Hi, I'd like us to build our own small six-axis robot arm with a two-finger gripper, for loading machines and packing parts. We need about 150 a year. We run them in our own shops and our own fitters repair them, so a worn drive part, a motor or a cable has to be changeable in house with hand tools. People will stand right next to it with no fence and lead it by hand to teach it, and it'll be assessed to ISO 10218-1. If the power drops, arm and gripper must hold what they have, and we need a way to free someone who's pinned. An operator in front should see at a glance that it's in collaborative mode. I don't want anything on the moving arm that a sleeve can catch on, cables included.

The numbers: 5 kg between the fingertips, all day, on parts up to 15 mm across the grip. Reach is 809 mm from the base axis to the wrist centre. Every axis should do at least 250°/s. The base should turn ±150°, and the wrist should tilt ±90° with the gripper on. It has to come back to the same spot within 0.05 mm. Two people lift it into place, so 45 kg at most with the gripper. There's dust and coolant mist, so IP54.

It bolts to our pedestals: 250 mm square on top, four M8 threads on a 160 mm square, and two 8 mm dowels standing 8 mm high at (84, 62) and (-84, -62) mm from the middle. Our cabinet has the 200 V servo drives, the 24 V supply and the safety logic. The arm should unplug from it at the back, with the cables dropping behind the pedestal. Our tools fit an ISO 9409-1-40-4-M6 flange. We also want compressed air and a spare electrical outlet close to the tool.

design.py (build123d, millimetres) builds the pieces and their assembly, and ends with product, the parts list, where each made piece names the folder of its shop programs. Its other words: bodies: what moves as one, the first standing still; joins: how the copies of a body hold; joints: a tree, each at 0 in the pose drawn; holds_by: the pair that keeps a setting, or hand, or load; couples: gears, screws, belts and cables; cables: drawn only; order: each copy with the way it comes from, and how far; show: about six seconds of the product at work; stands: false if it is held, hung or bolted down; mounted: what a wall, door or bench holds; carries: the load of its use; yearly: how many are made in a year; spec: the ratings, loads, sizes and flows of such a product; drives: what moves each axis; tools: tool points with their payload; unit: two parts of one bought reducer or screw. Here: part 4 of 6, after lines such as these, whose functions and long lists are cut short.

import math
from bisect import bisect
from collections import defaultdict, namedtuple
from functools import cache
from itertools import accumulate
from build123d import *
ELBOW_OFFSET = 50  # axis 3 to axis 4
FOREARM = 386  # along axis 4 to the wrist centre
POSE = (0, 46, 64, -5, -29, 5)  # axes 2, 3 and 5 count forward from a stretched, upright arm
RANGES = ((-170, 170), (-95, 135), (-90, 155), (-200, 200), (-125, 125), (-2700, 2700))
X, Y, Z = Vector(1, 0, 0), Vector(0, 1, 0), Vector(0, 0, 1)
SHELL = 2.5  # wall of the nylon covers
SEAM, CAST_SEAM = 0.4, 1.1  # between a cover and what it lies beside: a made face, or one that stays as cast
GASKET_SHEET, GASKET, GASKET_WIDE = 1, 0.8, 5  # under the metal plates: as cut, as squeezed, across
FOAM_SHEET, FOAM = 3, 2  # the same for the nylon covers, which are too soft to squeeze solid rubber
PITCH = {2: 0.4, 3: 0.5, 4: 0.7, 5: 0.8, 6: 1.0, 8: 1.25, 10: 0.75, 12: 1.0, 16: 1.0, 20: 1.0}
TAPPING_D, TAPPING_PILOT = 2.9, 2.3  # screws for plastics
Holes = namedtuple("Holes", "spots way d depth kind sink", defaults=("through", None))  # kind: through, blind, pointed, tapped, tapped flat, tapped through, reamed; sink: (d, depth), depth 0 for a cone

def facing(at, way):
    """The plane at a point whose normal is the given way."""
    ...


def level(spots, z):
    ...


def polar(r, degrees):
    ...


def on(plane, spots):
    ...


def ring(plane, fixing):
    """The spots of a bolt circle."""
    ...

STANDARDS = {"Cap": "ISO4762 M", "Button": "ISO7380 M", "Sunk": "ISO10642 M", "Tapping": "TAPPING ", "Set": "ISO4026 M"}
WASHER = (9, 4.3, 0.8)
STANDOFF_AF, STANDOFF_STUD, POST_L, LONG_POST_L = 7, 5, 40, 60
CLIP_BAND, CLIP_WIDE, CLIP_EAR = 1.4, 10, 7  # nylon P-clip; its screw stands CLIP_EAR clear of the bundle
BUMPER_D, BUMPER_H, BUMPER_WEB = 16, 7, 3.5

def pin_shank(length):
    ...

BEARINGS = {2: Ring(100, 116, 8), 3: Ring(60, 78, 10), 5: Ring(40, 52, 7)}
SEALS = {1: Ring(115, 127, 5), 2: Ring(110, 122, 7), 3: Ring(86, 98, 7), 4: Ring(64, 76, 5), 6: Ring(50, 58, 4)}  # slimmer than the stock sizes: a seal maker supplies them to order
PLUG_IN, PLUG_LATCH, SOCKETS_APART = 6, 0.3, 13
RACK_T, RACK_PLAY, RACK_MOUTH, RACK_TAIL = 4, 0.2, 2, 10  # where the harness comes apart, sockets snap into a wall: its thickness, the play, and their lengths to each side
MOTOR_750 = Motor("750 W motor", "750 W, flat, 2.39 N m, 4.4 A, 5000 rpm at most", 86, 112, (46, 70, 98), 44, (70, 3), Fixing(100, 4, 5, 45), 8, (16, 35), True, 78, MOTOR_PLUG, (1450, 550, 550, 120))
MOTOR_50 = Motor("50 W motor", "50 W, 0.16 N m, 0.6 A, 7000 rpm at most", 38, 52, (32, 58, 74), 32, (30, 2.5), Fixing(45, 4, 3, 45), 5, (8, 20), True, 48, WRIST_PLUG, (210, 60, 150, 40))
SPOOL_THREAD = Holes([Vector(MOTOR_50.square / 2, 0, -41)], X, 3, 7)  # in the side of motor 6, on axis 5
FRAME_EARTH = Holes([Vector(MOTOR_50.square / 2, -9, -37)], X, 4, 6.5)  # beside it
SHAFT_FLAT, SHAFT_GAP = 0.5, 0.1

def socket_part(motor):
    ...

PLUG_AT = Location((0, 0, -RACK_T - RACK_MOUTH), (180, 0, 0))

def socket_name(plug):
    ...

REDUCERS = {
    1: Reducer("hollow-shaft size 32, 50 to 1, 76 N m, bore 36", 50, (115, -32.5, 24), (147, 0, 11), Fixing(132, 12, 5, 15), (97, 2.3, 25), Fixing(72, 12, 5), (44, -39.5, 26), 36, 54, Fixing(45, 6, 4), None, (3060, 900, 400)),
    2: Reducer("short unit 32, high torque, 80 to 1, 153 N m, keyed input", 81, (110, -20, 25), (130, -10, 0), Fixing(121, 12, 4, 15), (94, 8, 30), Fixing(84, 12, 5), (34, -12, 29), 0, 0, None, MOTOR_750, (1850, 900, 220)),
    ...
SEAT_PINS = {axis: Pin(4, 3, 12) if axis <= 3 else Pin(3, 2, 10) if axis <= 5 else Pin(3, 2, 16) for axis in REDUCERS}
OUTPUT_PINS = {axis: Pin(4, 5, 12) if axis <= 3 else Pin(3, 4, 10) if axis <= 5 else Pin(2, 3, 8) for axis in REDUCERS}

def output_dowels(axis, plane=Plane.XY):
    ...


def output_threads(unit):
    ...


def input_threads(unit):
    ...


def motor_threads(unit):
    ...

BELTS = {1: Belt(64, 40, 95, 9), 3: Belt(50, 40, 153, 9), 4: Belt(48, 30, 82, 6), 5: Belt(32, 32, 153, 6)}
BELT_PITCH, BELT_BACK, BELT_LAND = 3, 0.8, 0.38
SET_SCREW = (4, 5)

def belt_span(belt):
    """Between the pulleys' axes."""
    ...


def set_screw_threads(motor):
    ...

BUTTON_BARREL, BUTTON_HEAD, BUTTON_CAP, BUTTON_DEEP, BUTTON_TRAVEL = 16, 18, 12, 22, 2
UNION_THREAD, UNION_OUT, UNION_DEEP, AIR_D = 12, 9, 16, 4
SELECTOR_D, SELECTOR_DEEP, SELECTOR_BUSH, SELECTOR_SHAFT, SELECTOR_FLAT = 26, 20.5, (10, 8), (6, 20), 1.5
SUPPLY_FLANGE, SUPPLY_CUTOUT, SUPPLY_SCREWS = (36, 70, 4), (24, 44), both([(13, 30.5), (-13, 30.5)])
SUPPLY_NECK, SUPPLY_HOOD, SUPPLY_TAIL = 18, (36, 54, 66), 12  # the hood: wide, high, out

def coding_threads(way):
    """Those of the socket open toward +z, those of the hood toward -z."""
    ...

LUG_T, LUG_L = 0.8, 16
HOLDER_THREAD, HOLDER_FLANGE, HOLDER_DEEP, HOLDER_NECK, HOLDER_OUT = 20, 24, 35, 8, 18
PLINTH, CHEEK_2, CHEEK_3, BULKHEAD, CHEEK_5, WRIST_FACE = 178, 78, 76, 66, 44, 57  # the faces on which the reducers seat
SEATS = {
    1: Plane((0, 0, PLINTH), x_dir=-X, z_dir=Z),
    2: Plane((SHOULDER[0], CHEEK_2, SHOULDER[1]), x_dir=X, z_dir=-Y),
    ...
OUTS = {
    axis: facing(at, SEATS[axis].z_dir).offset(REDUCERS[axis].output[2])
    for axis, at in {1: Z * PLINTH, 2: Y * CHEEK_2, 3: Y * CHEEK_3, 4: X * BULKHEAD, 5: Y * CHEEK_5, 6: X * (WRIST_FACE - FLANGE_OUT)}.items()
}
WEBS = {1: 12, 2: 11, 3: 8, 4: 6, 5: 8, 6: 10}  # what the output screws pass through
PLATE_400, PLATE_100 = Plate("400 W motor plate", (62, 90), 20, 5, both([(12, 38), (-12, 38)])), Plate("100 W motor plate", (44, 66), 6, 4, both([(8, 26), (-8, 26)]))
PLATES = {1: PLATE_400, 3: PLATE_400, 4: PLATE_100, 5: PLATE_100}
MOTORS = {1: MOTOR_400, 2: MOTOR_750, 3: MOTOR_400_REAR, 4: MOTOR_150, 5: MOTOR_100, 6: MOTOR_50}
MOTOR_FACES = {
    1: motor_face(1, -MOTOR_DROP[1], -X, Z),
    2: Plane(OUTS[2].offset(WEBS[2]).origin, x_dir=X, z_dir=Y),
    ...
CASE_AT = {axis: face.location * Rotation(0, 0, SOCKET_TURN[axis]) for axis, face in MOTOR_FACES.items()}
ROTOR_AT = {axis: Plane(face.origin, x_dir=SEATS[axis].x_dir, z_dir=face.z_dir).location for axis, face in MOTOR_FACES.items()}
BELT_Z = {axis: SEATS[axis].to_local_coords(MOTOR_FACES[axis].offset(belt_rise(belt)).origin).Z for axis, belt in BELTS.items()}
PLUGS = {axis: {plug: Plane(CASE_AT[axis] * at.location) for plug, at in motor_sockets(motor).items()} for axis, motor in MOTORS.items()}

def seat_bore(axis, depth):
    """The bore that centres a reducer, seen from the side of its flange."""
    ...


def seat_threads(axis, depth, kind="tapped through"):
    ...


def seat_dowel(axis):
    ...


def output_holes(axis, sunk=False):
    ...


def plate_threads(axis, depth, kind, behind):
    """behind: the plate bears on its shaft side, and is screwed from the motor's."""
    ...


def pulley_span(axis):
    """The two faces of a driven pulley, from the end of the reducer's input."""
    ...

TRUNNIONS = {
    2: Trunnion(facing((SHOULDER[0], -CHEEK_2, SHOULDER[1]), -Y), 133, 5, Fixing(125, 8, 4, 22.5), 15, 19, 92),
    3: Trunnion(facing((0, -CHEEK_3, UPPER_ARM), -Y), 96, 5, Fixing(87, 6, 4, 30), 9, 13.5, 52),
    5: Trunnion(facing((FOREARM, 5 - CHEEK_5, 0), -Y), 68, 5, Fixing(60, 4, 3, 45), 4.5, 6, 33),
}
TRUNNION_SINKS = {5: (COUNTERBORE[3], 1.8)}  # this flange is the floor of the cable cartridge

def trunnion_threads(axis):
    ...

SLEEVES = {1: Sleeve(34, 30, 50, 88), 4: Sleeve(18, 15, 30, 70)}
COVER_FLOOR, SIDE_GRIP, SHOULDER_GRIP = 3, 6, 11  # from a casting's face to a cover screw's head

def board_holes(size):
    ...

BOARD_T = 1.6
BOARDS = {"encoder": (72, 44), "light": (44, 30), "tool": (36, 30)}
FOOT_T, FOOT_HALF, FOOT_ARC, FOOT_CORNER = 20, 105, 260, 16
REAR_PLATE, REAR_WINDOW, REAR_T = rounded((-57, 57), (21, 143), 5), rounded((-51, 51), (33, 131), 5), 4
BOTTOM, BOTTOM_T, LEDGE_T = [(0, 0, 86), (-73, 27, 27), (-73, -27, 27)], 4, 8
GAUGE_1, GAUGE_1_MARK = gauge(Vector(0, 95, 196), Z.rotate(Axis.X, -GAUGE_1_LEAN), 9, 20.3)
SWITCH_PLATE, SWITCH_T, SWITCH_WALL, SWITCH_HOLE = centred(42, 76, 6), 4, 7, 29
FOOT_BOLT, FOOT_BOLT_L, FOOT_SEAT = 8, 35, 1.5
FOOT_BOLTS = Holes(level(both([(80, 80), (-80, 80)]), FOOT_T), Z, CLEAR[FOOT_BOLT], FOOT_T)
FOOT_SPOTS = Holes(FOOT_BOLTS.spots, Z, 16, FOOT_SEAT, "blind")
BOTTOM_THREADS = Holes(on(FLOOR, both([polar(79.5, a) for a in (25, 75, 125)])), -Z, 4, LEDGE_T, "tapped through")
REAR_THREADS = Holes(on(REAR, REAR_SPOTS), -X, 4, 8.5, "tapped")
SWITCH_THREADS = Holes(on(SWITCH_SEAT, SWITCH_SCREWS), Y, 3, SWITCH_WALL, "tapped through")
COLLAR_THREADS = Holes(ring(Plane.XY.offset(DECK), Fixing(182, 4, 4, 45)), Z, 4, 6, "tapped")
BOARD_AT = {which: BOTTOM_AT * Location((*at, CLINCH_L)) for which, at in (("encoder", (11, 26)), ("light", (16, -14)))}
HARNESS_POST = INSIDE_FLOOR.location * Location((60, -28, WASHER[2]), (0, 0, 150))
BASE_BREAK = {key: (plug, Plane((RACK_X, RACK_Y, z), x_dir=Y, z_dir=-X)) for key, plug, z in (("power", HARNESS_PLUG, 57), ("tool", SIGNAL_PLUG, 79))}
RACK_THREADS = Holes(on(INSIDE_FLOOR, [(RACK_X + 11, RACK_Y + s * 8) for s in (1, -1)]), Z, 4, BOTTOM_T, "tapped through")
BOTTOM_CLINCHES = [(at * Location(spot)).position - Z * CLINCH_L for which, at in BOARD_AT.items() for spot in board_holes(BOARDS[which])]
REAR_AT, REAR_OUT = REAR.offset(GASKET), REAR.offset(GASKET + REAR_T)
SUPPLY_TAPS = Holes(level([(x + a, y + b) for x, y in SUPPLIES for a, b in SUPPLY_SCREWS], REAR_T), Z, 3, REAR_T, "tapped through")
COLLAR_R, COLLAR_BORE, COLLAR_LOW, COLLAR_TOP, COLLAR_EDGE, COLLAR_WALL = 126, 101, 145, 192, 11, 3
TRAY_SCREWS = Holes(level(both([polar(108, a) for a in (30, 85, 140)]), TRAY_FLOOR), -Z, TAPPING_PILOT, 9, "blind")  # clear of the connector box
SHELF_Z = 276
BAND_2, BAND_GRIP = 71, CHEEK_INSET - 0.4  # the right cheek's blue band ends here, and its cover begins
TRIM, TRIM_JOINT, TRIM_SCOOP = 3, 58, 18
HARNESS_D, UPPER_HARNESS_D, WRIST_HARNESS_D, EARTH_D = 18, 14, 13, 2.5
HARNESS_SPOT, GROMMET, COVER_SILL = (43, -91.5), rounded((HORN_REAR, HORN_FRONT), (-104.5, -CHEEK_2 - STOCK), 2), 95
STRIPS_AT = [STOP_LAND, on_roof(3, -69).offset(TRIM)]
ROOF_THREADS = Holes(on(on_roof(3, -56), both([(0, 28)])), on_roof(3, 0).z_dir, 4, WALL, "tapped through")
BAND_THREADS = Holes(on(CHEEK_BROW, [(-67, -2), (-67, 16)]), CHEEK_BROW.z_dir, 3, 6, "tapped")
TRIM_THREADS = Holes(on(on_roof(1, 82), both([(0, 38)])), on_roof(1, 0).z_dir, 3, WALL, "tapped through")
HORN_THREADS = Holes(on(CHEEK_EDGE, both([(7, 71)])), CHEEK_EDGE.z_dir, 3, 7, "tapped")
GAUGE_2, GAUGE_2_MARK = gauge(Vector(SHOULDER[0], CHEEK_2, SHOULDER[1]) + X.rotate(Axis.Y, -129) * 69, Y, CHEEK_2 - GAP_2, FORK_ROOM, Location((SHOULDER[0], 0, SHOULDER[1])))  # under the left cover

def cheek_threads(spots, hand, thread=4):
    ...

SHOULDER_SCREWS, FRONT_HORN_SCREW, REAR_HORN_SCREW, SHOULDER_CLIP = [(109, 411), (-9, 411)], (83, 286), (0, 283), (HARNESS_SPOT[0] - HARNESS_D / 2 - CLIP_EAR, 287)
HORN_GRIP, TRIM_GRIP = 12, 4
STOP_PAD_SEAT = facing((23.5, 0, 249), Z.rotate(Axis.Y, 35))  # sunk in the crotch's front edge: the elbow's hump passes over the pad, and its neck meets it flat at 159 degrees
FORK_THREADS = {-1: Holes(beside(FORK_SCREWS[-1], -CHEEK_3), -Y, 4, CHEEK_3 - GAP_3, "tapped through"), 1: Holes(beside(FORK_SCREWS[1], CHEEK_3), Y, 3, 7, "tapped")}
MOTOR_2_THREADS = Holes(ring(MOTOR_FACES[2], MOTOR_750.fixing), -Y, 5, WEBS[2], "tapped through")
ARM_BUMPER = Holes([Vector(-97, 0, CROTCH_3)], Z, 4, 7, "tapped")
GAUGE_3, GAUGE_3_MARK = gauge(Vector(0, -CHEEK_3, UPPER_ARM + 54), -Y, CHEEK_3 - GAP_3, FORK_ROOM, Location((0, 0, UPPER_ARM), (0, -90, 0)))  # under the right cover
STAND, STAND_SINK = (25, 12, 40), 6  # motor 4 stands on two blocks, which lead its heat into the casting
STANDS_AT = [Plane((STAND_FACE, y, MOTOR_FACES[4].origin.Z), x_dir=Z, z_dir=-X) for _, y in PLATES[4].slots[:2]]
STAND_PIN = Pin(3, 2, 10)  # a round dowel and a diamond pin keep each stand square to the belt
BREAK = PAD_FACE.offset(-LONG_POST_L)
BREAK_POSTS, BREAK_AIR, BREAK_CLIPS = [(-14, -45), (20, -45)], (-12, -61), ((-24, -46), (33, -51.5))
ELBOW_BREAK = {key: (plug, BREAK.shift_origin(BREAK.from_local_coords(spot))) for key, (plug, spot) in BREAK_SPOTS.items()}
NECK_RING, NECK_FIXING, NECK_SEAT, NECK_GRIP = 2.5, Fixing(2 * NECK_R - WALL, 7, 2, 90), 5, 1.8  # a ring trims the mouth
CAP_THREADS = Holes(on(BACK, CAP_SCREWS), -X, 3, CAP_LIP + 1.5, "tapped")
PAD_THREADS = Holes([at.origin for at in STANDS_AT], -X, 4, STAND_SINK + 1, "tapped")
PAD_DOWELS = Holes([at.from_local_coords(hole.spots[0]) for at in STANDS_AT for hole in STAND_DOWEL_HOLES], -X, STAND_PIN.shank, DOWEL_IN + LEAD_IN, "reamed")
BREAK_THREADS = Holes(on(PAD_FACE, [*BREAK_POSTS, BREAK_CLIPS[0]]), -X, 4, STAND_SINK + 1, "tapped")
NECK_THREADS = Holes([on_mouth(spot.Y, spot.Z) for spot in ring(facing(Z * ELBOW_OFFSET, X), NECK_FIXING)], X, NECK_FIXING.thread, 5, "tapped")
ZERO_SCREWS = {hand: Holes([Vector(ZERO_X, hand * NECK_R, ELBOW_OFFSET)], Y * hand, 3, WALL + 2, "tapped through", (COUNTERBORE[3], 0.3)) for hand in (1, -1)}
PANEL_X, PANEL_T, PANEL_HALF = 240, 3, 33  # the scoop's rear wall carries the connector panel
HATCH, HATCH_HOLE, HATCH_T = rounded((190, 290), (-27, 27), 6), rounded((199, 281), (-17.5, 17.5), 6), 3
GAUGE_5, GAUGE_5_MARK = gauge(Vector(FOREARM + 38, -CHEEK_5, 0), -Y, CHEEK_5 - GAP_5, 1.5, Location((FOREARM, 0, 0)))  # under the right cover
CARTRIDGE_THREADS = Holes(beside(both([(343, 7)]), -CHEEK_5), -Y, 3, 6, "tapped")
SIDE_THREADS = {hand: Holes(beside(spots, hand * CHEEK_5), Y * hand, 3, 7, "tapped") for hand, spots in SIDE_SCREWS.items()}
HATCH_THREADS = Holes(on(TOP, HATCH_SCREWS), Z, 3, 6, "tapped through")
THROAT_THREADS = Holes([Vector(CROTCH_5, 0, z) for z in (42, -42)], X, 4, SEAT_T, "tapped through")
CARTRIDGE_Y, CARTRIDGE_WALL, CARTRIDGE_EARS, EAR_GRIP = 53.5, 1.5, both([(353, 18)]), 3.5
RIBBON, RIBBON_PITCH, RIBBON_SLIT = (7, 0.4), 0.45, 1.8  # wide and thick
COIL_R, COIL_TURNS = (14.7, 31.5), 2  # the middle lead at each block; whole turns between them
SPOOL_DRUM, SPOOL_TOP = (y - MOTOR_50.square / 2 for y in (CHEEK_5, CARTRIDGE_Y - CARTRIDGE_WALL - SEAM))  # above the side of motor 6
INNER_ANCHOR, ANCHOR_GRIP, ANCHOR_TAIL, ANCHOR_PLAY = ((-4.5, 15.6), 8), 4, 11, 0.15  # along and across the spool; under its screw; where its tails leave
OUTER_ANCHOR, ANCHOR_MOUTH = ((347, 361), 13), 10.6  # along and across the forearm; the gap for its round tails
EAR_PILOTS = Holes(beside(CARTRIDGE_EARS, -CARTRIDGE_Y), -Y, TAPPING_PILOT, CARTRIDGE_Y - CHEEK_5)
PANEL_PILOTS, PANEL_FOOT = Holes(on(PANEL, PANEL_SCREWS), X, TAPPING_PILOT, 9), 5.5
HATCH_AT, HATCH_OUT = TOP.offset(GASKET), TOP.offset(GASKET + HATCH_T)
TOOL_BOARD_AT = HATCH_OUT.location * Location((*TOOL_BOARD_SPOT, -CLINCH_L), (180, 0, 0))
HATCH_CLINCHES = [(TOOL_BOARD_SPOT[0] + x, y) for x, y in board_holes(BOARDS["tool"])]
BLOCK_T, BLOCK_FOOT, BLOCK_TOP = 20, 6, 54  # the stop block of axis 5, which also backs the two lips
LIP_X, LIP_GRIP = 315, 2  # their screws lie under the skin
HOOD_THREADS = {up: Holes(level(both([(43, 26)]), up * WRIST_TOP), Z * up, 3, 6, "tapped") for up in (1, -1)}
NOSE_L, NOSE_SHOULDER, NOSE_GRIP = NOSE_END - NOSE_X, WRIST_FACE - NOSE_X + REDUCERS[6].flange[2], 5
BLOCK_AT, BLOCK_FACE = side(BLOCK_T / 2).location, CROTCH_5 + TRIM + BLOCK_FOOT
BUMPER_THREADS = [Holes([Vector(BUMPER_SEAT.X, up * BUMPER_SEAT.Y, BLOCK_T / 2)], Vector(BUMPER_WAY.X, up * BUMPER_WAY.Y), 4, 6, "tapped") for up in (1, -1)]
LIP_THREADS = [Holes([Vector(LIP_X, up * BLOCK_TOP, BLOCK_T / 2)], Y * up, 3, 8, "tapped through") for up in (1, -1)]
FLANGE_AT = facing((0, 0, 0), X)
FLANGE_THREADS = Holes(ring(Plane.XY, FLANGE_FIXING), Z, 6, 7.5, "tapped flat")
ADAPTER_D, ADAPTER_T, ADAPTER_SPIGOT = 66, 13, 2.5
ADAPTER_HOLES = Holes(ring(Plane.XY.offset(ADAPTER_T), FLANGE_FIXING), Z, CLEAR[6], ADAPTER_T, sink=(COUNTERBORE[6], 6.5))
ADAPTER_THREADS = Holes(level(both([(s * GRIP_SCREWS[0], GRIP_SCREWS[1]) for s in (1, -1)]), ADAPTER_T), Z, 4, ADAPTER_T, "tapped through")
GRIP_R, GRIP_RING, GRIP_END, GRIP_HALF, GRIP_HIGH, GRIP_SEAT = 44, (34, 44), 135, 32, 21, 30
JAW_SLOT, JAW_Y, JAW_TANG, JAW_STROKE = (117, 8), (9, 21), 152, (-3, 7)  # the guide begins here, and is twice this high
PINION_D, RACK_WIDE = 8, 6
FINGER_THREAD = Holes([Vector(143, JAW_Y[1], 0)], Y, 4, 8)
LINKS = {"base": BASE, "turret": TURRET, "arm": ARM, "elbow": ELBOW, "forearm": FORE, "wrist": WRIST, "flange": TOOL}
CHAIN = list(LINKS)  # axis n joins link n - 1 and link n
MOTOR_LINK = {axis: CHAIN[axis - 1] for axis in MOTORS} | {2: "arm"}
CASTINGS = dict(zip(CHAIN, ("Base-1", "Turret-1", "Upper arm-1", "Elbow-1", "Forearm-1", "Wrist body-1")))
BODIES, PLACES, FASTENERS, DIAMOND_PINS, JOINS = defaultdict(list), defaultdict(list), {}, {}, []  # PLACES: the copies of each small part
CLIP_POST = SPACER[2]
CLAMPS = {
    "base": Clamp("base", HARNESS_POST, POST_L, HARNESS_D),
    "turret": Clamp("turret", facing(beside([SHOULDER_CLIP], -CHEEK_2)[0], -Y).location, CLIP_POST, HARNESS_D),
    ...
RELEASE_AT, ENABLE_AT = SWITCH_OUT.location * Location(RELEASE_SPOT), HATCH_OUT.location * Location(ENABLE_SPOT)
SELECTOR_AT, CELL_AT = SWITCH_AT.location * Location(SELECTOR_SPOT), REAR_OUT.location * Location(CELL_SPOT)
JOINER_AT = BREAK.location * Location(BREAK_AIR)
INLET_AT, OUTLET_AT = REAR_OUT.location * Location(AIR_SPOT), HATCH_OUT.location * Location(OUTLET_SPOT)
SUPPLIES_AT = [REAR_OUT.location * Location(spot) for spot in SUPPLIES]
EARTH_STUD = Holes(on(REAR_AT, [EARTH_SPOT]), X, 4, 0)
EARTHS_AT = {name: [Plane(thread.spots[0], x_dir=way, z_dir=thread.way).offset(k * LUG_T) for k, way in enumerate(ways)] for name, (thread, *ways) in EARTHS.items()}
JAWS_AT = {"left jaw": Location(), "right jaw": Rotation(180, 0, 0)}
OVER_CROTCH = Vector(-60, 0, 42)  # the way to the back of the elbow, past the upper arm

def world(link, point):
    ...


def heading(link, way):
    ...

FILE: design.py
def put(link, way, travel, *copies, **others):
    """A step. The copies belong to the link; others: body=copy for those that move on their own."""
    BODIES[link] += copies
    for body, copy in others.items():
        BODIES[body.replace("_", " ")] += copy if isinstance(copy, list) else [copy]
    names = [*copies, *(c for copy in others.values() for c in (copy if isinstance(copy, list) else [copy]))]
    return {"put": names, "from": heading(link, way), "travel": travel}


def along(step, link, *moves):
    """The step, with several straight moves from its place outward."""
    return {"put": step["put"], "path": [[round(v * move.length, 3) for v in heading(link, move)] for move in moves]}


def laid(link, copy):
    BODIES[link].append(copy)
    return {"put": [copy], "in_place": "wound"}


def group(name, steps, link, way, travel):
    return [{"group": name, "steps": steps}, {"put": ["@" + name], "from": heading(link, way), "travel": travel}]


def small(link, piece, places, travel=20, body=None):
    """A step that adds copies of a small part, each along its own z."""
    first = len(PLACES[piece]) + 1
    PLACES[piece] += [LINKS[link] * place for place in places]
    names = [f"{piece}-{first + k}" for k in range(len(places))]
    BODIES[body or link] += names
    return {"put": names, "from": heading(link, Plane(places[0]).z_dir), "travel": travel}


def over(holes, grip=0.0, at=Location()):
    return [at * facing(spot + holes.way * grip, holes.way).location for spot in holes.spots]


def screws(link, kind, length, holes, grip, at=Location(), body=None):
    """Screws for a row of threads; grip is what they clamp, and at is where the threads' piece lies on the link."""
    d = TAPPING_D if kind == "Tapping" else holes.d
    piece = f"{kind} screw {'' if kind == 'Tapping' else 'M'}{d}x{length}"
    FASTENERS[piece] = f"{STANDARDS[kind]}{d}x{length}"
    return small(link, piece, over(holes, grip, at), length + 25, body)


def one_hole(at):
    return Holes([at.position], Plane(at).z_dir, 4, 0)


def bumper(link, thread, at=Location()):
    return [small(link, "Bumper", over(thread, 0, at)), screws(link, "Button", 8, thread, BUMPER_WEB, at)]


def dowel(link, host, pin, spot, way, centre=None):
    """It is pressed into the host, and slides in the piece that it sets. Where a pilot or a round dowel at centre already holds that piece,
    it is a diamond pin, which gives way toward there."""
    foot = spot - way * pin_shank(pin.length)
    if centre is None:
        piece, at = f"Dowel {pin.shank}x{pin.length}", facing(foot, way)
        FASTENERS[piece] = f"ISO2338 {pin.shank}x{pin.length}"
    else:
        piece, at = f"Diamond pin {pin.head}x{pin.length}", Plane(foot, x_dir=centre - spot, z_dir=way)
        DIAMOND_PINS[piece] = pin
    step = small(link, piece, [at.location], pin.length)
    JOINS.append([step["put"][0], host, "press"])
    return step


def dowel_pair(link, host, pin, spots, way):
    return [dowel(link, host, pin, spots[0], way), dowel(link, host, pin, spots[1], way, spots[0])]


def seat_pin(axis):
    hole, link = seat_dowel(axis), CHAIN[axis - 1]
    return dowel(link, CASTINGS[link], SEAT_PINS[axis], hole.spots[0], hole.way, SEATS[axis].origin)


def output_pins(axis):
    """They go into the driven link while it is on the bench, so that the press never loads a reducer's bearing."""
    link, out = CHAIN[axis], OUTS[axis]
    host, spots = CASTINGS.get(link, "Tool flange-1"), output_dowels(axis, out)
    if REDUCERS[axis].bore:
        return dowel_pair(link, host, OUTPUT_PINS[axis], spots, -out.z_dir)
    return [dowel(link, host, OUTPUT_PINS[axis], spots[0], -out.z_dir, out.origin)]


def gauge_screw(link, seat):
    return screws(link, "Set", SET_SCREW[1], seat, 0)


def way_out(link, at):
    """The moves that take a terminal or a clip out of the open link; in the turret, it goes along axis 1."""
    (x, y, _), up = at.position, Plane(at).z_dir
    if up.Y < -0.5:
        return [up * 10, Z * 25, up * 90] if y > 0 else [up * 30]
    return {"base": [up * 170], "turret": [up * 15, Vector(-x, -y), up * 170], "elbow": [up * 40, up * max(x + 65, 5) + Z * 15 * (y < -20)]}[link]


def clip(name):
    link, at, post, d = CLAMPS[name]
    top, (piece, length) = at * Location((0, 0, post)), {LONG_POST_L: ("Long standoff", 8), POST_L: ("Standoff", 8), CLIP_POST: ("Spacer", 12), 0: (None, 8)}[post]
    step = small(link, f"Clip {d}", [top], 25)
    return [*([small(link, piece, [at])] if piece else []), step if link == "base" else along(step, link, *way_out(link, top)), screws(link, "Button", length, one_hole(top), 2 * CLIP_BAND)]


def earth(link):
    """The terminals go on once their leads have passed the sleeves."""
    places = [at.location for at in EARTHS_AT[link]]
    return [*(along(small(link, "Earth terminal", [at]), link, *way_out(link, at)) for at in places), screws(link, "Button", 6, one_hole(places[-1]), LUG_T)]


def rack_sockets(link, host, pairs):
    steps = [small(link, socket_name(plug), [at.location]) for plug, at in pairs.values()]
    JOINS.extend([step["put"][0], host, "snap"] for step in steps)
    return steps


def rack_plugs(link, pairs, sockets, travel, *onward):
    steps = [along(small(link, plug.name, [at.location * PLUG_AT]), link, -at.z_dir * travel, *onward) for plug, at in pairs.values()]
    JOINS.extend([step["put"][0], socket["put"][0], "snap"] for step, socket in zip(steps, sockets))
    return steps


def coding_pin(k, in_hood):
    spot = coding_threads(-Z if in_hood else Z).spots[(k + in_hood) % 2]
    return small("base", "Coding pin", [SUPPLIES_AT[k] * Location(spot, (180 * in_hood, 0, 0))], 15)


def board(link, which, at):
    holes = Holes(level(board_holes(BOARDS[which]), 0), Z, 3, 0)
    return [put(link, Plane(at).z_dir, 15, f"{which.capitalize()} board-1"), screws(link, "Button", 6, holes, BOARD_T, at)]


def panel_nut(link, thread, at, panel):
    return small(link, f"Panel nut M{thread}", [at * Location((0, 0, -panel), (180, 0, 0))], 30)


def motor_parts(axis):
    return [f"{MOTORS[axis].label} {part}-1" for part in ("stator", "brake", "encoder", "rotor")]


def motor(axis, travel=60):
    *case, rotor = motor_parts(axis)
    return put(MOTOR_LINK[axis], -MOTOR_FACES[axis].z_dir, travel, *case, **{f"rotor_{axis}" if axis in BELTS else f"input_{axis}": rotor})


def motor_plugs(axis):
    """Each comes through the nearest opening, and latches as it is pushed home."""
    link, steps = MOTOR_LINK[axis], []
    onward = {1: [X * 10, -Z * 70], 4: [-X * 60]}.get(axis, [-Y * 60])
    for plug, at in PLUGS[axis].items():
        steps.append(along(small(link, plug.name, [at.location]), link, at.z_dir * (PLUG_IN + 1), *onward))
        JOINS.append([steps[-1]["put"][0], f"{MOTORS[axis].label} {socket_part(MOTORS[axis])}-1", "snap"])
    return steps


def reducer(axis, travel):
    moving = {CHAIN[axis]: f"Reducer {axis} output-1", f"input_{axis}": f"Reducer {axis} input-1"}
    return put(CHAIN[axis - 1], seat_bore(axis, 0).way, travel, f"Reducer {axis} housing-1", **moving)


def reducer_screws(axis, length):
    _, low, high = REDUCERS[axis].flange
    return screws(CHAIN[axis - 1], "Cap", length, seat_threads(axis, 0), high - low)


def output_screws(axis, length, sunk=False):
    threads = output_threads(REDUCERS[axis])
    return screws(CHAIN[axis], "Cap", length, threads, WEBS[axis] - (output_holes(axis, True).sink[1] if sunk else 0), OUTS[axis].location)


def trunnion(axis, kind, length):
    link = CHAIN[axis - 1]
    steps = [put(link, -Y, 30, f"Trunnion {axis}-1"), put(link, Y, 20, f"Bearing {axis} inner ring-1", **{CHAIN[axis]: f"Bearing {axis} outer ring-1"})]
    grip = TRUNNIONS[axis].thick - TRUNNION_SINKS.get(axis, (0, 0))[1]
    return [*group(f"trunnion {axis}", steps, link, -Y, 50), screws(link, kind, length, trunnion_threads(axis), grip)]


def belt_drive(axis, travel, kind, pulley_screw, plate_screw):
    """The motor with its plate and pulley is built aside. Behind a hollow reducer it takes its belt in with it, and the driven pulley, which has
    no flanges, goes into the slack loop last. Then the plate is slid and screwed down."""
    link, unit, servo, face = MOTOR_LINK[axis], REDUCERS[axis], MOTORS[axis], MOTOR_FACES[axis]
    plate, rotor, behind = PLATES[axis], f"rotor {axis}", bool(unit.bore)
    plate_threads_ = plate_threads(axis, 0, "tapped", behind)
    pulley = [
        put(link, -SEATS[axis].z_dir, travel, **{f"input_{axis}": f"Driven pulley {axis}-1"}),
        screws(link, kind, pulley_screw, input_threads(unit), -pulley_span(axis)[0], SEATS[axis].location, f"input {axis}"),
    ]
    drive = [
        put(link, face.z_dir, 30, f"{plate.name}-{sum(PLATES[k] == plate for k in PLATES if k <= axis)}"),
        motor(axis),
        screws(link, "Cap", servo.ear + plate.thick, Holes(ring(face, servo.fixing), -face.z_dir, servo.fixing.thread, 0), servo.ear),
        put(link, face.z_dir, 30, **{rotor: f"Motor pulley {axis}-1"}),
        *(screws(link, "Set", SET_SCREW[1], holes, SET_SCREW[1] - 6 - SHAFT_FLAT, ROTOR_AT[axis], rotor) for holes in set_screw_threads(servo)),
    ]
    if behind:  # the wide end of the loop passes over the motor pulley's flange
        drive.append(along(put(link, face.z_dir, 0, f"Belt {axis}-1"), link, face.x_dir * belt_span(BELTS[axis]), face.z_dir * 25))
    aside, fitted = group(f"drive {axis}", drive, link, -SEATS[axis].z_dir, travel)
    return [
        aside,
        along(fitted, link, X * 4, -Z * 40, X * 16, -Z * travel) if axis == 1 else fitted,
        *pulley,
        *([] if behind else [laid(link, f"Belt {axis}-1")]),
        small(link, "Washer M4", over(plate_threads_, plate.thick), 5),
        screws(link, "Cap", plate_screw, plate_threads_, plate.thick + WASHER[2]),
        *motor_plugs(axis),
    ]


def side_cover(link, hand, name, threads, length):
    which = "Left" if hand > 0 else "Right"
    return [put(link, Y * hand, 40, f"{which} {name} gasket-1"), put(link, Y * hand, 40, f"{which} {name} cover-1"), screws(link, "Cap", length, threads, SIDE_GRIP)]


ORDER = [
    # base and axis 1
    put("base", Z, 50, "Base-1"),
    put("base", Z, 25, "Stop pin-1"),
    put("base", Z, 45, "Lead gland-1"),
    seat_pin(1),
    reducer(1, 60),
    reducer_screws(1, 20),
    *belt_drive(1, 160, "Cap", 12, 14),
    *group(
        "rear plate",
        [
            put("base", -X, 20, "Rear plate-1"),
            put("base", -X, 30, "Air union-1"),
            panel_nut("base", UNION_THREAD, INLET_AT, REAR_T),
            put("base", -X, 45, "Cell holder-1", "Holder contact-1"),
            panel_nut("base", HOLDER_THREAD, CELL_AT, REAR_T) | {"travel": 45},
            *(put("base", -X, 30, f"Supply socket-{k}", f"Supply gasket-{k}", f"Supply lever-{k}") for k in (1, 2)),
            screws("base", "Cap", 8, SUPPLY_TAPS, SUPPLY_FLANGE[2], REAR_AT.location),
            *(coding_pin(k, False) for k in (0, 1)),
            screws("base", "Button", 12, EARTH_STUD._replace(way=-X), REAR_T),
            *(small("base", "Earth terminal", [at.location]) for at in EARTHS_AT["stud"]),
            small("base", "Lock nut", over(EARTH_STUD, 2 * LUG_T)),
            put("base", X, 30, "Rear gasket-1"),
        ],
        "base",
        -X,
        40,
    ),
    screws("base", "Button", 12, REAR_THREADS, GASKET + REAR_T),
    *group(
        "switch plate",
        [
            put("base", Y, 20, "Switch plate-1"),
            put("base", Y, 30, "Button body-1", release_button="Button cap-1"),
            panel_nut("base", BUTTON_BARREL, RELEASE_AT, SWITCH_T),
            put("base", -Y, 30, "Selector body-1", selector="Selector shaft-1"),
            small("base", f"Panel nut M{SELECTOR_BUSH[0]}", [SELECTOR_AT * Location((0, 0, SWITCH_T))], 30),
            put("base", Y, 20, selector="Selector knob-1"),
            put("base", -Y, 30, "Switch gasket-1"),
        ],
        "base",
        Y,
        50,
    ),
    screws("base", "Button", 10, SWITCH_THREADS, GASKET + SWITCH_T),
    *group(
        "light collar",
        [
            put("base", Z, 20, "Collar-1"),
            laid("base", "Light strip-1"),
            put("base", -Z, 40, "Diffuser tape-1"),
            put("base", -Z, 40, "Diffuser-1"),
            put("base", -Z, 30, "Collar tray-1"),
            screws("base", "Tapping", 9.5, TRAY_SCREWS, COLLAR_WALL),
        ],
        "base",
        Z,
        70,
    ),
    screws("base", "Button", 8, COLLAR_THREADS, COLLAR_WALL),
    # turret
    *group("turret", [put("turret", Z, 20, "Turret-1"), *output_pins(1), *(put("turret", -Z, 30, copy) for copy in ("Seal 1-1", "Stop pin-2", "Stop tyre-1"))], "turret", Z, 40),
    output_screws(1, 20),
    gauge_screw("turret", GAUGE_1),
    put("turret", Z, 170, "Sleeve 1-1"),
    *earth("base"),
    *earth("turret"),
    *clip("turret earth"),
    put("turret", Z, 200, "Roof plate-1"),
    screws("turret", "Button", 8, ROOF_THREADS, TRIM),
    put("turret", X, 90, "Front trim-1"),
    screws("turret", "Cap", 8, TRIM_THREADS, SHELL + CAST_SEAM),
    screws("turret", "Cap", 10, HORN_THREADS, TRIM_GRIP),
    *(put("turret", Y * hand, 40, f"{which} horn-1") for which, hand in (("Left", 1), ("Right", -1))),
    *(screws("turret", "Cap", 20, cheek_threads([FRONT_HORN_SCREW, REAR_HORN_SCREW], hand), HORN_GRIP) for hand in (1, -1)),
    *(put("turret", at.z_dir, 20, f"Stop strip-{k}") for k, at in enumerate(STRIPS_AT, 1)),
    # upper arm and axis 2
    *group("upper arm", [put("arm", Z, 20, "Upper arm-1"), *output_pins(2), put("arm", Y, 20, "Seal 2-1"), put("arm", STOP_PAD_SEAT.z_dir, 20, "Stop pad-1"), *bumper("arm", ARM_BUMPER)], "arm", Z, 190),
    seat_pin(2),
    gauge_screw("turret", GAUGE_2),
    reducer(2, 60),
    reducer_screws(2, 18),
    output_screws(2, 14, True),
    motor(2, 170),
    screws("arm", "Cap", 20, MOTOR_2_THREADS, MOTOR_750.ear),
    *motor_plugs(2),
    *trunnion(2, "Cap", 12),
    put("turret", -Y, 30, "Cheek band-1"),
    screws("turret", "Sunk", 8, BAND_THREADS, BAND_GRIP),
    # elbow and axis 3
    *group(
        "elbow",
        [
            put("elbow", Z, 20, "Elbow-1"),
            *output_pins(3),
            put("elbow", Y, 20, "Seal 3-1"),
            *(screws("elbow", "Button", 4, holes, -holes.sink[1]) for holes in ZERO_SCREWS.values()),
            put("elbow", X, 20, "Neck ring-1"),
            screws("elbow", "Cap", 6, NECK_THREADS, NECK_GRIP),
        ],
        "arm",
        Z,
        190,
    ),
    seat_pin(3),
    gauge_screw("arm", GAUGE_3),
    reducer(3, 60),
    reducer_screws(3, 16),
    output_screws(3, 10, True),
    *trunnion(3, "Cap", 12),
    *belt_drive(3, 150, "Button", 10, 14),
    # axis 4 and forearm
    seat_pin(4),
    reducer(4, 100),
    reducer_screws(4, 14),
    *(step for spots in (PAD_DOWELS.spots[:2], PAD_DOWELS.spots[2:]) for step in dowel_pair("elbow", "Elbow-1", STAND_PIN, spots, -X)),
    small("elbow", "Motor stand", [at.location for at in STANDS_AT], 130),
    screws("elbow", "Cap", STAND[2], PAD_THREADS, STAND[2] - STAND_SINK),
    *belt_drive(4, 130, "Cap", 8, 12),
    *group("forearm", [put("forearm", Z, 20, "Forearm-1"), *output_pins(4), put("forearm", -X, 30, "Seal 4-1")], "forearm", X, 60),
    output_screws(4, 10),
    put("forearm", X, 430, "Sleeve 4-1"),
    put("forearm", X, 150, "Throat cover-1"),
    put("forearm", X, 150, "Stop block-1"),
    screws("forearm", "Cap", 14, THROAT_THREADS, TRIM + BLOCK_FOOT),
    *(screws("forearm", "Button", 6, thread, LIP_GRIP, BLOCK_AT) for thread in LIP_THREADS),
    *(step for thread in BUMPER_THREADS for step in bumper("forearm", thread, BLOCK_AT)),
    # wrist, axes 5 and 6
    *group(
        "wrist",
        [put("wrist", Z, 20, "Wrist body-1"), *output_pins(5), *(step for k, up in ((1, 1), (2, -1)) for step in (put("wrist", Z * up, 50, f"Wrist hood-{k}"), screws("wrist", "Cap", 8, HOOD_THREADS[up], COVER_FLOOR)))],
        "forearm",
        X,
        110,
    ),
    seat_pin(5),
    gauge_screw("forearm", GAUGE_5),
    reducer(5, 40),
    reducer_screws(5, 14),
    output_screws(5, 10, True),
    *belt_drive(5, 130, "Button", 8, 10),
    seat_pin(6),
    *group("drive 6", [reducer(6, 20), motor(6), screws("wrist", "Cap", 10, motor_threads(REDUCERS[6]), MOTOR_50.ear, SEATS[6].location)], "wrist", X, 110),
    *trunnion(5, "Button", 8),
    *group("nose", [put("wrist", X, 20, "Nose ring-1"), put("wrist", X, 10, "Seal 6-1")], "wrist", X, 30),
    screws("wrist", "Cap", 16, seat_threads(6, 0), REDUCERS[6].flange[2] + NOSE_GRIP),
    *group("tool flange", [put("flange", X, 20, "Tool flange-1"), *output_pins(6)], "flange", X, 20),
    output_screws(6, 12, True),
    # harness clips, boards and covers
    put("turret", -Y, 40, "Harness grommet-1"),
    laid("turret", "Shoulder seal-1"),
    *clip("turret"),
    *clip("arm"),
    *earth("arm"),
    *clip("arm earth"),
    *clip("before the break"),
    *earth("elbow"),
    small("elbow", "Long standoff", over(BREAK_THREADS)[:2], 130),
    {
        "group": "plug plate",
        "steps": [
            put("elbow", X, 20, "Plug plate-1"),
            *(ELBOW_SOCKETS := rack_sockets("elbow", "Plug plate-1", ELBOW_BREAK)),
            put("elbow", X, 30, "Air union-2"),
            panel_nut("elbow", UNION_THREAD, JOINER_AT, RACK_T),
        ],
    },
    along({"put": ["@plug plate"]}, "elbow", Vector(-20, 0, 3), -X * 72, OVER_CROTCH),
    screws("elbow", "Button", 10, Holes(on(BREAK, BREAK_POSTS), -X, 4, 0), RACK_T),
    *rack_plugs("elbow", ELBOW_BREAK, ELBOW_SOCKETS, 70, OVER_CROTCH),
    *clip("after the break"),
    *clip("forearm"),
    *earth("forearm"),
    *earth("wrist"),
    *motor_plugs(6),
    put("wrist", -Y, 50, "Cable spool-1"),
    put("wrist", -Y, 20, "Inner anchor-1"),
    screws("wrist", "Cap", 35, SPOOL_THREAD, SPOOL_DRUM + ANCHOR_GRIP, CASE_AT[6]),
    *group("cartridge", [put("forearm", -Y, 20, "Cable cartridge-1"), put("forearm", Y, 20, "Outer anchor-1")], "forearm", -Y, 20),
    screws("forearm", "Cap", 8, CARTRIDGE_THREADS, COVER_FLOOR),
    *group(
        "bottom plate",
        [
            put("base", -Z, 20, "Bottom plate-1"),
            small("base", "Clinch standoff", [Location(spot) for spot in BOTTOM_CLINCHES]),
            *board("base", "encoder", BOARD_AT["encoder"]),
            *board("base", "light", BOARD_AT["light"]),
            small("base", "Washer M4", [HARNESS_POST * Location((0, 0, -WASHER[2]))]),
            *clip("base"),
            put("base", Z, 20, "Plug rack-1"),
            screws("base", "Button", 8, RACK_THREADS, RACK_T),
            *(BASE_SOCKETS := rack_sockets("base", "Plug rack-1", BASE_BREAK)),
            *rack_plugs("base", BASE_BREAK, BASE_SOCKETS, 10),
            put("base", Z, 80, "Bottom gasket-1"),
        ],
        "base",
        -Z,
        80,
    ),
    screws("base", "Sunk", 10, BOTTOM_THREADS, GASKET + BOTTOM_T),
    *(step for which, hand in (("Left", 1), ("Right", -1)) for step in (put("turret", Y * hand, 60, f"{which} shoulder cover-1"), screws("turret", "Cap", 18, cheek_threads(SHOULDER_SCREWS, hand), SHOULDER_GRIP))),
    *side_cover("arm", 1, "arm", FORK_THREADS[1], 12),
    *side_cover("arm", -1, "arm", FORK_THREADS[-1], 14),
    *(along(put("elbow", -X, 0, copy), "elbow", -X * 15, OVER_CROTCH) for copy in ("Elbow gasket-1", "Elbow cap-1")),
    screws("elbow", "Button", 10, CAP_THREADS, FOAM + COVER_FLOOR),
    *side_cover("forearm", 1, "forearm", SIDE_THREADS[1], 12),
    put("forearm", -Y, 30, "Right forearm gasket-1"),
    *group(
        "right forearm cover",
        [
            put("forearm", -Y, 20, "Right forearm cover-1"),
            *(along(put("forearm", X, 0, copy), "forearm", X * 3, -Y * 30) for copy in ("Panel gasket-1", "Connector panel-1")),
            screws("forearm", "Tapping", 9.5, PANEL_PILOTS, PANEL_T),
            put("forearm", X, 12, "Tool socket-1", "Tool socket-2"),
            put("forearm", X, 10, "Socket cap-1"),
        ],
        "forearm",
        -Y,
        30,
    ),
    screws("forearm", "Cap", 12, SIDE_THREADS[-1], SIDE_GRIP),
    screws("forearm", "Tapping", 9.5, EAR_PILOTS, EAR_GRIP),
    put("forearm", Z, 20, "Hatch gasket-1"),
    *group(
        "top hatch",
        [
            put("forearm", Z, 20, "Top hatch-1"),
            small("forearm", "Clinch standoff", [HATCH_OUT.location * Location(spot, (180, 0, 0)) for spot in HATCH_CLINCHES]),
            put("forearm", Z, 30, "Enabling switch-1", enabling_button="Enabling cap-1"),
            panel_nut("forearm", BUTTON_BARREL, ENABLE_AT, HATCH_T),
            put("forearm", Z, 30, "Air outlet-1"),
            panel_nut("forearm", UNION_THREAD, OUTLET_AT, HATCH_T),
            *board("forearm", "tool", TOOL_BOARD_AT),
        ],
        "forearm",
        Z,
        40,
    ),
    screws("forearm", "Button", 10, HATCH_THREADS, GASKET + HATCH_T),
    put("base", -X, 60, "Battery-1"),
    put("base", -X, 20, "Holder cap-1", "Holder contact-2"),
    *(step for k in (1, 2) for step in group(f"supply plug {k}", [put("base", -X, 30, f"Supply hood-{k}", f"Supply gland-{k}"), coding_pin(k - 1, True)], "base", -X, 30)),

    *(along(small("base", "Foot bolt", [at]), "base", Z * 2 * FOOT_T, Vector(at.position.X, at.position.Y)) for at in over(FOOT_SPOTS, -FOOT_SEAT)),
    # gripper
    *group("adapter", [put("flange", X, 15, "Gripper adapter-1"), put("flange", -X, 15, "Tool pin-1")], "flange", X, 15),
    screws("flange", "Cap", 12, FLANGE_THREADS, ADAPTER_T - ADAPTER_HOLES.sink[1], FLANGE_AT.location),
    put("flange", X, 20, "Gripper housing-1", "Gripper body-1", "Gripper guard-1", "Gripper plug-1", *(f"Gripper lamp-{k}" for k in (1, 2, 3, 4)), pinion="Gripper pinion-1", gripper_release="Gripper release-1", left_jaw="Gripper jaw-1", right_jaw="Gripper jaw-2"),
    screws("flange", "Cap", 25, ADAPTER_THREADS, GRIP_SEAT - ADAPTER_T, FLANGE_AT.location),
    *(
        step
        for k, (jaw, at) in enumerate(JAWS_AT.items(), 1)
        for step in (
            *group(f"finger {k}", [put("flange", X, 20, **{jaw: f"Finger-{k}"}), put("flange", -Plane(at).y_dir, 5, **{jaw: f"Finger pad-{k}"})], "flange", X, 25),
            screws("flange", "Button", 10, FINGER_THREAD, COVER_FLOOR, at, jaw),
        )
    ),
    put("forearm", X, 8, "Tool plug-1", "Tool plug ring-1"),
]


def seal_at(pocket):
    return facing(pocket.at, -pocket.way).location


def pulley_at(axis):
    return SEATS[axis].offset(REDUCERS[axis].shaft[1]).location


def belt_at(axis):
    return SEATS[axis].offset(BELT_Z[axis]).location


# ================================================================ pieces, joints and drives
WHITE, BLUE, NAVY = "#f1eee6 paint", "#3f86d0 paint", "#1b2148 plastic"
# The foundry delivers the castings aged to T6, which their routes don't list
CAST, BAR, SHEET, NYLON, STEEL, RUBBER, SPONGE = "aluminium A356", "aluminium 6061-T6", "aluminium 5052-H32", "PA12", "mild steel S235", "rubber NBR", "foam"
MADE = {
    (CAST, WHITE): ["Base", "Turret", "Upper arm", "Forearm", "Wrist body"],
    (CAST, BLUE): ["Elbow"],
    (NYLON, WHITE): ["Left shoulder cover", "Right shoulder cover", "Left arm cover", "Right arm cover", "Throat cover", "Finger"],
    (NYLON, BLUE): ["Collar", "Collar tray", "Front trim", "Roof plate", "Left horn", "Right horn", "Cheek band", "Elbow cap", "Neck ring", "Left forearm cover", "Right forearm cover", "Wrist hood"],
    (NYLON, "white plastic"): ["Cable cartridge", "Cable spool", "Plug rack"],
    ("acrylic", "#d4d6d4 plastic"): ["Diffuser"],
    (BAR, "dark grey anodised aluminium"): [f"Sleeve {axis}" for axis in SLEEVES] + [f"Driven pulley {axis}" for axis in BELTS],
    (BAR, "aluminium"): [f"Trunnion {axis}" for axis in TRUNNIONS] + ["Gripper adapter", "Motor stand"],
    (BAR, BLUE): ["Nose ring"],
    (SHEET, "aluminium"): ["Bottom plate", "Stop block", "Plug plate"],
    (SHEET, WHITE): ["Rear plate", "Switch plate", "Top hatch"],
    (SHEET, "black paint"): ["Connector panel"],
    (STEEL, "zinc steel"): [PLATE_400.name, PLATE_100.name],
    ("alloy steel 42CrMo4", "blackened steel"): ["Tool flange"],
    (RUBBER, "light grey rubber"): ["Bottom gasket", "Rear gasket", "Switch gasket", "Hatch gasket"],
    (RUBBER, "black rubber"): ["Stop strip", "Finger pad"],
    (SPONGE, "light grey foam"): ["Left arm gasket", "Right arm gasket", "Left forearm gasket", "Right forearm gasket", "Elbow gasket"],  # soft closed-cell EPDM
    (SPONGE, "black foam"): ["Panel gasket", "Harness grommet"],
    ("FR4", "green"): [f"{which.capitalize()} board" for which in BOARDS],
}
GRIPPER = "two-finger gripper with servo motor, spring-applied holding brake with sunk push release, rack and pinion and light ring, 24 V, 140 N, 10 mm a jaw"  # the brake keeps the grip without current, until the release is pressed by hand
RELEASE = "panel push button 16 mm with guard collar, momentary, 24 V 3 A"
ENABLE = "enabling switch 16 mm, three positions off-on-off, two channels, 24 V 1 A"
SELECTOR = "rotary switch, one pole, 7 positions with detents, M10 bush, 6 mm shaft, 24 V 0.3 A"
HOLDER = "panel holder for size AA, M20, sealed screw cap, with lead"
SUPPLY = "industrial panel connector, 42 contacts, 250 V 10 A, with locking lever"
SUPPLY_PLUG = "hooded industrial plug, 42 contacts, 250 V 10 A, with cable gland"
CLOCK_SPRING = "flat cable set, three laminated leads {} x {}, 300 V, with moulded end blocks and tails".format(*RIBBON)


def threads(*rows, male=False):
    ends = lambda row, spot: {"from": [round(v, 3) for v in spot], "to": [round(v, 3) for v in spot - row.way * row.depth]}
    return [{"male": male, "d": row.d, "pitch": PITCH[row.d], **ends(row, spot)} for row in rows for spot in row.spots]


def stud(d, length):
    return threads(Holes([Vector()], Z, d, length), male=True)


def bought(name, material, finish, grams, threaded=(), **more):
    return {"bought": name, "material": material, "finish": finish, "grams": grams, **({"threads": threaded} if threaded else {}), **more}


def motor_pieces(motor):
    name = f"AC servo motor {motor.rating}, 200 V, with 24 V brake and absolute encoder"
    return {
        f"{motor.label} stator": bought(name, "steel", "black paint", motor.grams[0]),
        f"{motor.label} rotor": bought(name, "steel", "bright steel", motor.grams[1]),
        f"{motor.label} brake": bought(name, "steel", "dark grey paint", motor.grams[2], threads(SPOOL_THREAD, FRAME_EARTH) if motor == MOTOR_50 else ()),
        f"{motor.label} encoder": bought(name, "PA6", "#b0281e plastic", motor.grams[3]),
    }


def joint_pieces(axis):
    unit, name = REDUCERS[axis], "strain wave reducer, " + REDUCERS[axis].name
    pieces = {
        f"Reducer {axis} housing": bought(name, "alloy steel", "grey steel", unit.grams[0], threads(motor_threads(unit)) if axis == 6 else ()),
        f"Reducer {axis} output": bought(name, "bearing steel", "bright steel", unit.grams[1], threads(output_threads(unit))),
        f"Reducer {axis} input": bought(name, "alloy steel", "bright steel", unit.grams[2], () if unit.motor else threads(input_threads(unit))),
    }
    if axis in BELTS:
        belt, servo = BELTS[axis], MOTORS[axis]
        pieces[f"Belt {axis}"] = bought(f"timing belt round-tooth 3 mm, {belt.width} wide, endless, {belt.teeth * BELT_PITCH} long, {belt.teeth} teeth", "rubber", "black rubber", round(belt.teeth * belt.width / 150), flexible=True)
        pieces[f"Motor pulley {axis}"] = bought(f"timing pulley HTD 3M, {belt.driver} teeth, {belt.width} mm belt, bore {servo.shaft[0]}", "aluminium 6061", "aluminium", round(belt.driver**2 / 42), threads(*set_screw_threads(servo)))
    if axis in BEARINGS:
        bore, d, width = BEARINGS[axis]
        for ring_ in ("inner", "outer"):
            pieces[f"Bearing {axis} {ring_} ring"] = bought(f"thin section bearing {bore} x {d} x {width}, radial, sealed", "bearing steel", "ground steel", round((d**2 - bore**2) * width / 480))
    if axis in SEALS:
        pieces[f"Seal {axis}"] = bought("rotary shaft seal {} x {} x {}, type A, nbr".format(*SEALS[axis]), "rubber", "black rubber", round(SEALS[axis].d * SEALS[axis].width / 40))
    return pieces


def hinge(name, on_, moves, plane, link, way=None):
    return {"name": name, "type": "hinge", "on": on_, "moves": moves, "at": world(link, plane.origin), "axis": heading(link, way or plane.z_dir)}


def axis_joints(axis):
    carrier, (low, high), way = CHAIN[axis - 1], RANGES[axis - 1], (Z, Y, Y, X, Y, X)[axis - 1]
    joints = [hinge(f"axis {axis}", carrier, CHAIN[axis], SEATS[axis], carrier, way) | {"range": [low - POSE[axis - 1], high - POSE[axis - 1]]}]
    joints += [hinge(f"input {axis}", MOTOR_LINK[axis], f"input {axis}", SEATS[axis], carrier, way)]
    if axis in BELTS:
        joints += [hinge(f"rotor {axis}", carrier, f"rotor {axis}", MOTOR_FACES[axis], carrier, way)]
    return joints


def axis_couples(axis):
    couples = [{"follows": f"input {axis}", "drive": f"axis {axis}", "ratio": -REDUCERS[axis].ratio, "between": [f"Reducer {axis} input-1", f"Reducer {axis} output-1"], "unit": True}]
    if axis in BELTS:
        couples += [{"follows": f"rotor {axis}", "drive": f"input {axis}", "between": [f"Motor pulley {axis}-1", f"Driven pulley {axis}-1"], "belt": f"Belt {axis}-1"}]
    return couples


def slide(name, link, at, way, ends):
    return {"name": name, "type": "slide", "on": link, "moves": name, "at": world(link, at), "axis": heading(link, way), "range": list(ends)}


RACK_RATIO = math.radians(PINION_D / 2)
SHUT, OPEN = (int(end / RACK_RATIO) for end in JAW_STROKE)
TORQUES = ((63, 137), (137, 250), (63, 137), (16, 34), (15, 29), (5.4, 16))  # rated and peak: the least of motor (less the reducer's drag), reducer and output screws
HOSTS = {1: "Turret", 2: "Upper arm", 3: "Elbow", 4: "Forearm", 5: "Wrist body", 6: "Nose ring"}  # what each seal and sleeve sits in
ANCHORS = [f"Foot bolt-{k + 1}" for k in range(len(FOOT_BOLTS.spots))]


# ================================================================ cables
Lane = namedtuple("Lane", "d finish lower upper wrist", defaults=(None, None, None))  # its place across the bundle: up to the arm's clip, on to the elbow's break, and after it
MOTOR_CABLE, ENCODER_CABLE, SIGNAL_CABLE, EARTH_LEAD = "#e07818 rubber", "#2e8b57 rubber", "dark grey rubber", "#9ab82c plastic"
LANES = {
    "motor 1": Lane(6, MOTOR_CABLE),
    "motor 2": Lane(6, MOTOR_CABLE, (-5.5, 2.5)),
    "motor 3": Lane(6, MOTOR_CABLE, (4.2, 4.2)),
    "motor 4": Lane(4.5, MOTOR_CABLE, (-2.5, -1.9), (-3.5, 3.2)),
    "motor 5": Lane(4.5, MOTOR_CABLE, (2, -2.6), (-0.4, -0.1), (-3.8, -1.8)),
    "motor 6": Lane(4, MOTOR_CABLE, (-0.4, 1.9), (0.4, 5), (-0.4, -4.4)),
    "encoder 1": Lane(3.5, ENCODER_CABLE),
    "encoder 2": Lane(3.5, ENCODER_CABLE, (-3, 6.6)),
    "encoder 3": Lane(3.5, ENCODER_CABLE, (0.5, 7.2)),
    "encoder 4": Lane(3.5, ENCODER_CABLE, (-6.8, -2.4), (-4.6, -2.5)),
    "encoder 5": Lane(3.5, ENCODER_CABLE, (5.2, -5), (4.8, -2.1), (-2.8, 3.8)),
    "encoder 6": Lane(3.5, ENCODER_CABLE, (2.2, -6.9), (2.3, -4.7), (3.3, -3.4)),
    "tool": Lane(5, SIGNAL_CABLE, (6.4, -0.9), (4, 2.1), (1.5, 3.7)),
    "air": Lane(AIR_D, "#58b0e8 plastic", (-3.6, -6), (-1.5, -4.7), (4.5, 0.2)),
    "earth": Lane(EARTH_D, EARTH_LEAD, (-0.7, -7.7), (-5.7, 0.4), (-5, 1.5)),
}


def through(name, sign):
    """Into a clip and out of it."""
    link, at, post, d = CLAMPS[name]
    return [(link, (at * Location((d / 2 + CLIP_EAR, end * CLIP_WIDE / 2, post + CLIP_BAND + d / 2))).position, Plane(at).y_dir * sign) for end in (-sign, sign)]


# The middle of the bundle across each axis: link, point, direction. Each axis twists a length of its own, between two clips.
# The leads are torsion cable, made for 360 degrees a metre each way. The lengths are about 490, 350, 355 and 570 mm: 350, 330, 345 and 350 degrees a metre at the ends of the ranges.
WAYS = {
    1: [
        *through("base", -1),
        ("base", (66, 22.5, 56), (0.2, 1, 0)),
        ("base", (30.5, 73, 55.5), (-1, 0.15, 0.05)),
        ("base", (-15.5, 44.5, 67), (-0.25, -1, 0.35)),
        ("base", (-7, 7.5, 95), (0.5, -0.6, 1)),
        ("base", (0, 0, 124), Z),
        ("turret", (0, 0, 215), Z),
        ("turret", (5, -11, 239.5), (0.45, -1, 0.85)),
        ("turret", (21, -46, 242.5), (0.5, -1, -0.5)),
        ("turret", (38.5, -80, 245.5), (0.45, -1, 0.85)),
        ("turret", (*HARNESS_SPOT, SHELF_Z - 6), Z),
        *through("turret", 1),
    ],
    2: [
        ("turret", (55, -90, 335.5), (0.6, 0.45, 1)),
        ("turret", (72.5, -81, 355.5), (1, 0.65, 0.9)),
        ("arm", (11.5, -54, 31.5), (-0.9, 1, 0.25)),
        ("arm", (-11, -33, 69), (-0.1, 0.1, 1)),
        ("arm", (-26, -45, 169), (-0.15, -0.45, 1)),
        ("arm", (-29, -73.5, 210), (0.05, -0.8, 1)),
        *through("arm", -1),
    ],
    3: [
        ("arm", (-25, -86, 282), Z),
        ("arm", (-8, -88, 353.5), (0.5, 0.2, 1)),
        ("arm", (-1, -66.5, 377.5), (-0.15, 1, 0.45)),
        ("elbow", (-18, -35.5, 13), (-1, 0.5, -0.25)),
        ("elbow", (-46.5, -30.5, -22), (0, -0.15, -1)),
        ("elbow", (-19.5, -40, -55.5), (1, -0.3, -0.35)),
        ("elbow", (25.5, -50, -61), (1, 0.05, 0.05)),
        ("elbow", (40.5, -42.5, -60.5), (0.9, 1, 0.05)),
        *through("before the break", -1),
    ],
    4: [
        *through("after the break", 1),
        ("elbow", (-77.5, 47.5, -2), (0, 0.55, 1)),
        ("elbow", (-72, 16, 58), (0.15, -1, 0.25)),
        ("elbow", (-23.5, -12.5, 58), (1, 0.4, -0.3)),
        ("elbow", (20, 0, ELBOW_OFFSET), X),
        ("forearm", (96, 0, 0), X),
        ("forearm", (146, 13.5, 17.5), (1, 0.55, 0.65)),
        ("forearm", (200, 26.5, 38), (1, -0.05, 0.15)),
        ("forearm", (259.5, 19, 33.5), (1, 0.1, -0.5)),
        ("forearm", (283, 24, -10), (0.1, 0.1, -1)),
        ("forearm", (275.5, 25.5, -30), (-1, 0.1, -0.9)),
        *through("forearm", -1),
    ],
}


def stop(link, point, way):
    return [link, world(link, point), heading(link, way)]


def strand(key, *axes):
    """One lead's way in the bundle, across some of the axes; the lanes are carried along without twist."""
    stops, across, before, lane = [], Z, Vector(stop(*WAYS[1][0])[2]), LANES[key]
    for (axis, stations), spot in zip(WAYS.items(), (lane.lower, lane.lower, lane.upper, lane.wrist)):
        for link, point, way in stations:
            ahead = Vector(heading(link, way))
            across, before = across - (before + ahead) * (across.dot(ahead) / (1 + before.dot(ahead))), ahead
            if axis in axes:
                at = Vector(world(link, point)) + across * spot[0] + ahead.cross(across) * spot[1]
                stops.append([link, [round(v, 2) for v in at], list(ahead)])
    return stops


def cable(d, finish, *stops):
    return {"d": d, "finish": finish, "through": [s if isinstance(s, list) else stop(*s) for s in stops]}


def lead(key, *stops):
    return cable(*LANES[key][:2], *stops)


def into_motor(axis, k):
    """The end at a motor's power (0) or encoder (1) plug."""
    plug, at = list(PLUGS[axis].items())[k]
    return MOTOR_LINK[axis], at.offset(plug.length).origin, -at.z_dir


def at_break(link, key, way):
    """An end at a break: that of the lead that comes to a socket (-1), or of the one that leaves its plug (1)."""
    shared = link == "base" and key != "tool"  # the five power leads stand in a ring on one plug
    plug, at = ELBOW_BREAK[key] if link == "elbow" else BASE_BREAK["power" if shared else key]
    spot = polar(7.5, 72 * POWER_PINS.index(key)) if shared else (0, 0)
    return link, at.from_local_coords((*spot, RACK_TAIL if way < 0 else PLUG_AT.position.Z - plug.length)), -at.z_dir


def at_earth(name, way):
    """An end in an earth terminal: that of the lead that comes (-1), or of the one that goes on (1)."""
    at = EARTHS_AT[name][way > 0]
    return name if name in LINKS else "base", at.from_local_coords((LUG_L, 0, 2)), at.x_dir * way


def contact(k, across, up):
    """A place on the back of a supply connector's insert."""
    return "base", (SUPPLIES_AT[k] * Location((across, up, -SUPPLY_TAIL))).position, X


def behind(link, at, spot, way):
    """An end on the back of a part in a panel: one that comes (-1), or one that goes (1)."""
    return link, (at * Location(spot)).position, -Plane(at).z_dir * way


def on_board(link, at, spot, way):
    """A plug on a board's component side."""
    return link, (at * Location(Vector(spot) + Z * (BOARD_T + HEADER_H))).position, Plane(at).z_dir * way


def into_cartridge(key):
    """The round leads end side by side in the outer anchor."""
    keys = list(RIBBONS)
    below = sum(LANES[other].d for other in keys[: keys.index(key)]) + LANES[key].d / 2
    return "forearm", (OUTER_ANCHOR[0][0], COIL_Y, sum(LANES[other].d for other in keys) / 2 - below - COIL_R[1]), X


def clock_spring(key):
    """A flat lead, from the outer anchor round the spool to the side of the inner one."""
    (inner, outer), out_by = COIL_R, RIBBONS[key] * RIBBON_PITCH
    degrees, steps = 360 * COIL_TURNS + 90 - POSE[4] - math.degrees(math.asin(INNER_ANCHOR[1] / 2 / (inner + out_by))), 14 * COIL_TURNS
    stops = [stop("forearm", (OUTER_ANCHOR[0][1], COIL_Y, -outer - out_by), X)]
    for k in range(steps + 1):
        out, left = (-Z).rotate(Axis.Y, -degrees * k / steps), 1 - k / steps
        r = inner + out_by + (outer - inner) * left**2
        way = out.cross(Y) * r - out * 2 * (outer - inner) * left / math.radians(degrees)
        stops.append(["forearm" if left > 0.5 else "wrist", *stop("forearm", Vector(FOREARM, COIL_Y, 0) + out * r, way)[1:]])
    return cable(RIBBON[1], LANES[key].finish, *stops)


def tail(key, *stops):
    """The same lead, from the inner anchor through the trunnion."""
    return cable(RIBBON[1], LANES[key].finish, ("wrist", (ANCHOR_TAIL, -CHEEK_5, -RIBBONS[key] * RIBBON_PITCH), Y), *stops)


POWER_PINS = ["motor 2", "motor 3", "motor 4", "motor 5", "motor 6"]
RIBBONS, COIL_Y = {"motor 6": -1, "earth": 0, "encoder 6": 1}, (CARTRIDGE_WALL - CARTRIDGE_Y - CHEEK_5) / 2  # the earth lies between power and signal
HEADER_H = 6
HEADERS = {
    "encoder": {"cabinet": (-4, 0), "cell": (-29, 0)} | {k + 1: (17 * (k % 3 - 1), 17 if k > 2 else -17) for k in range(6)},
    "light": {"supply": (-4, 9), "strip": (-4, -9)},
    "tool": {"arm": (0, 10), "gripper": (-12, 0), "spare": (0, -10), "button": (12.5, 0)},
}
ENCODER, LIGHT, TOOL_PLUGS = HEADERS.values()
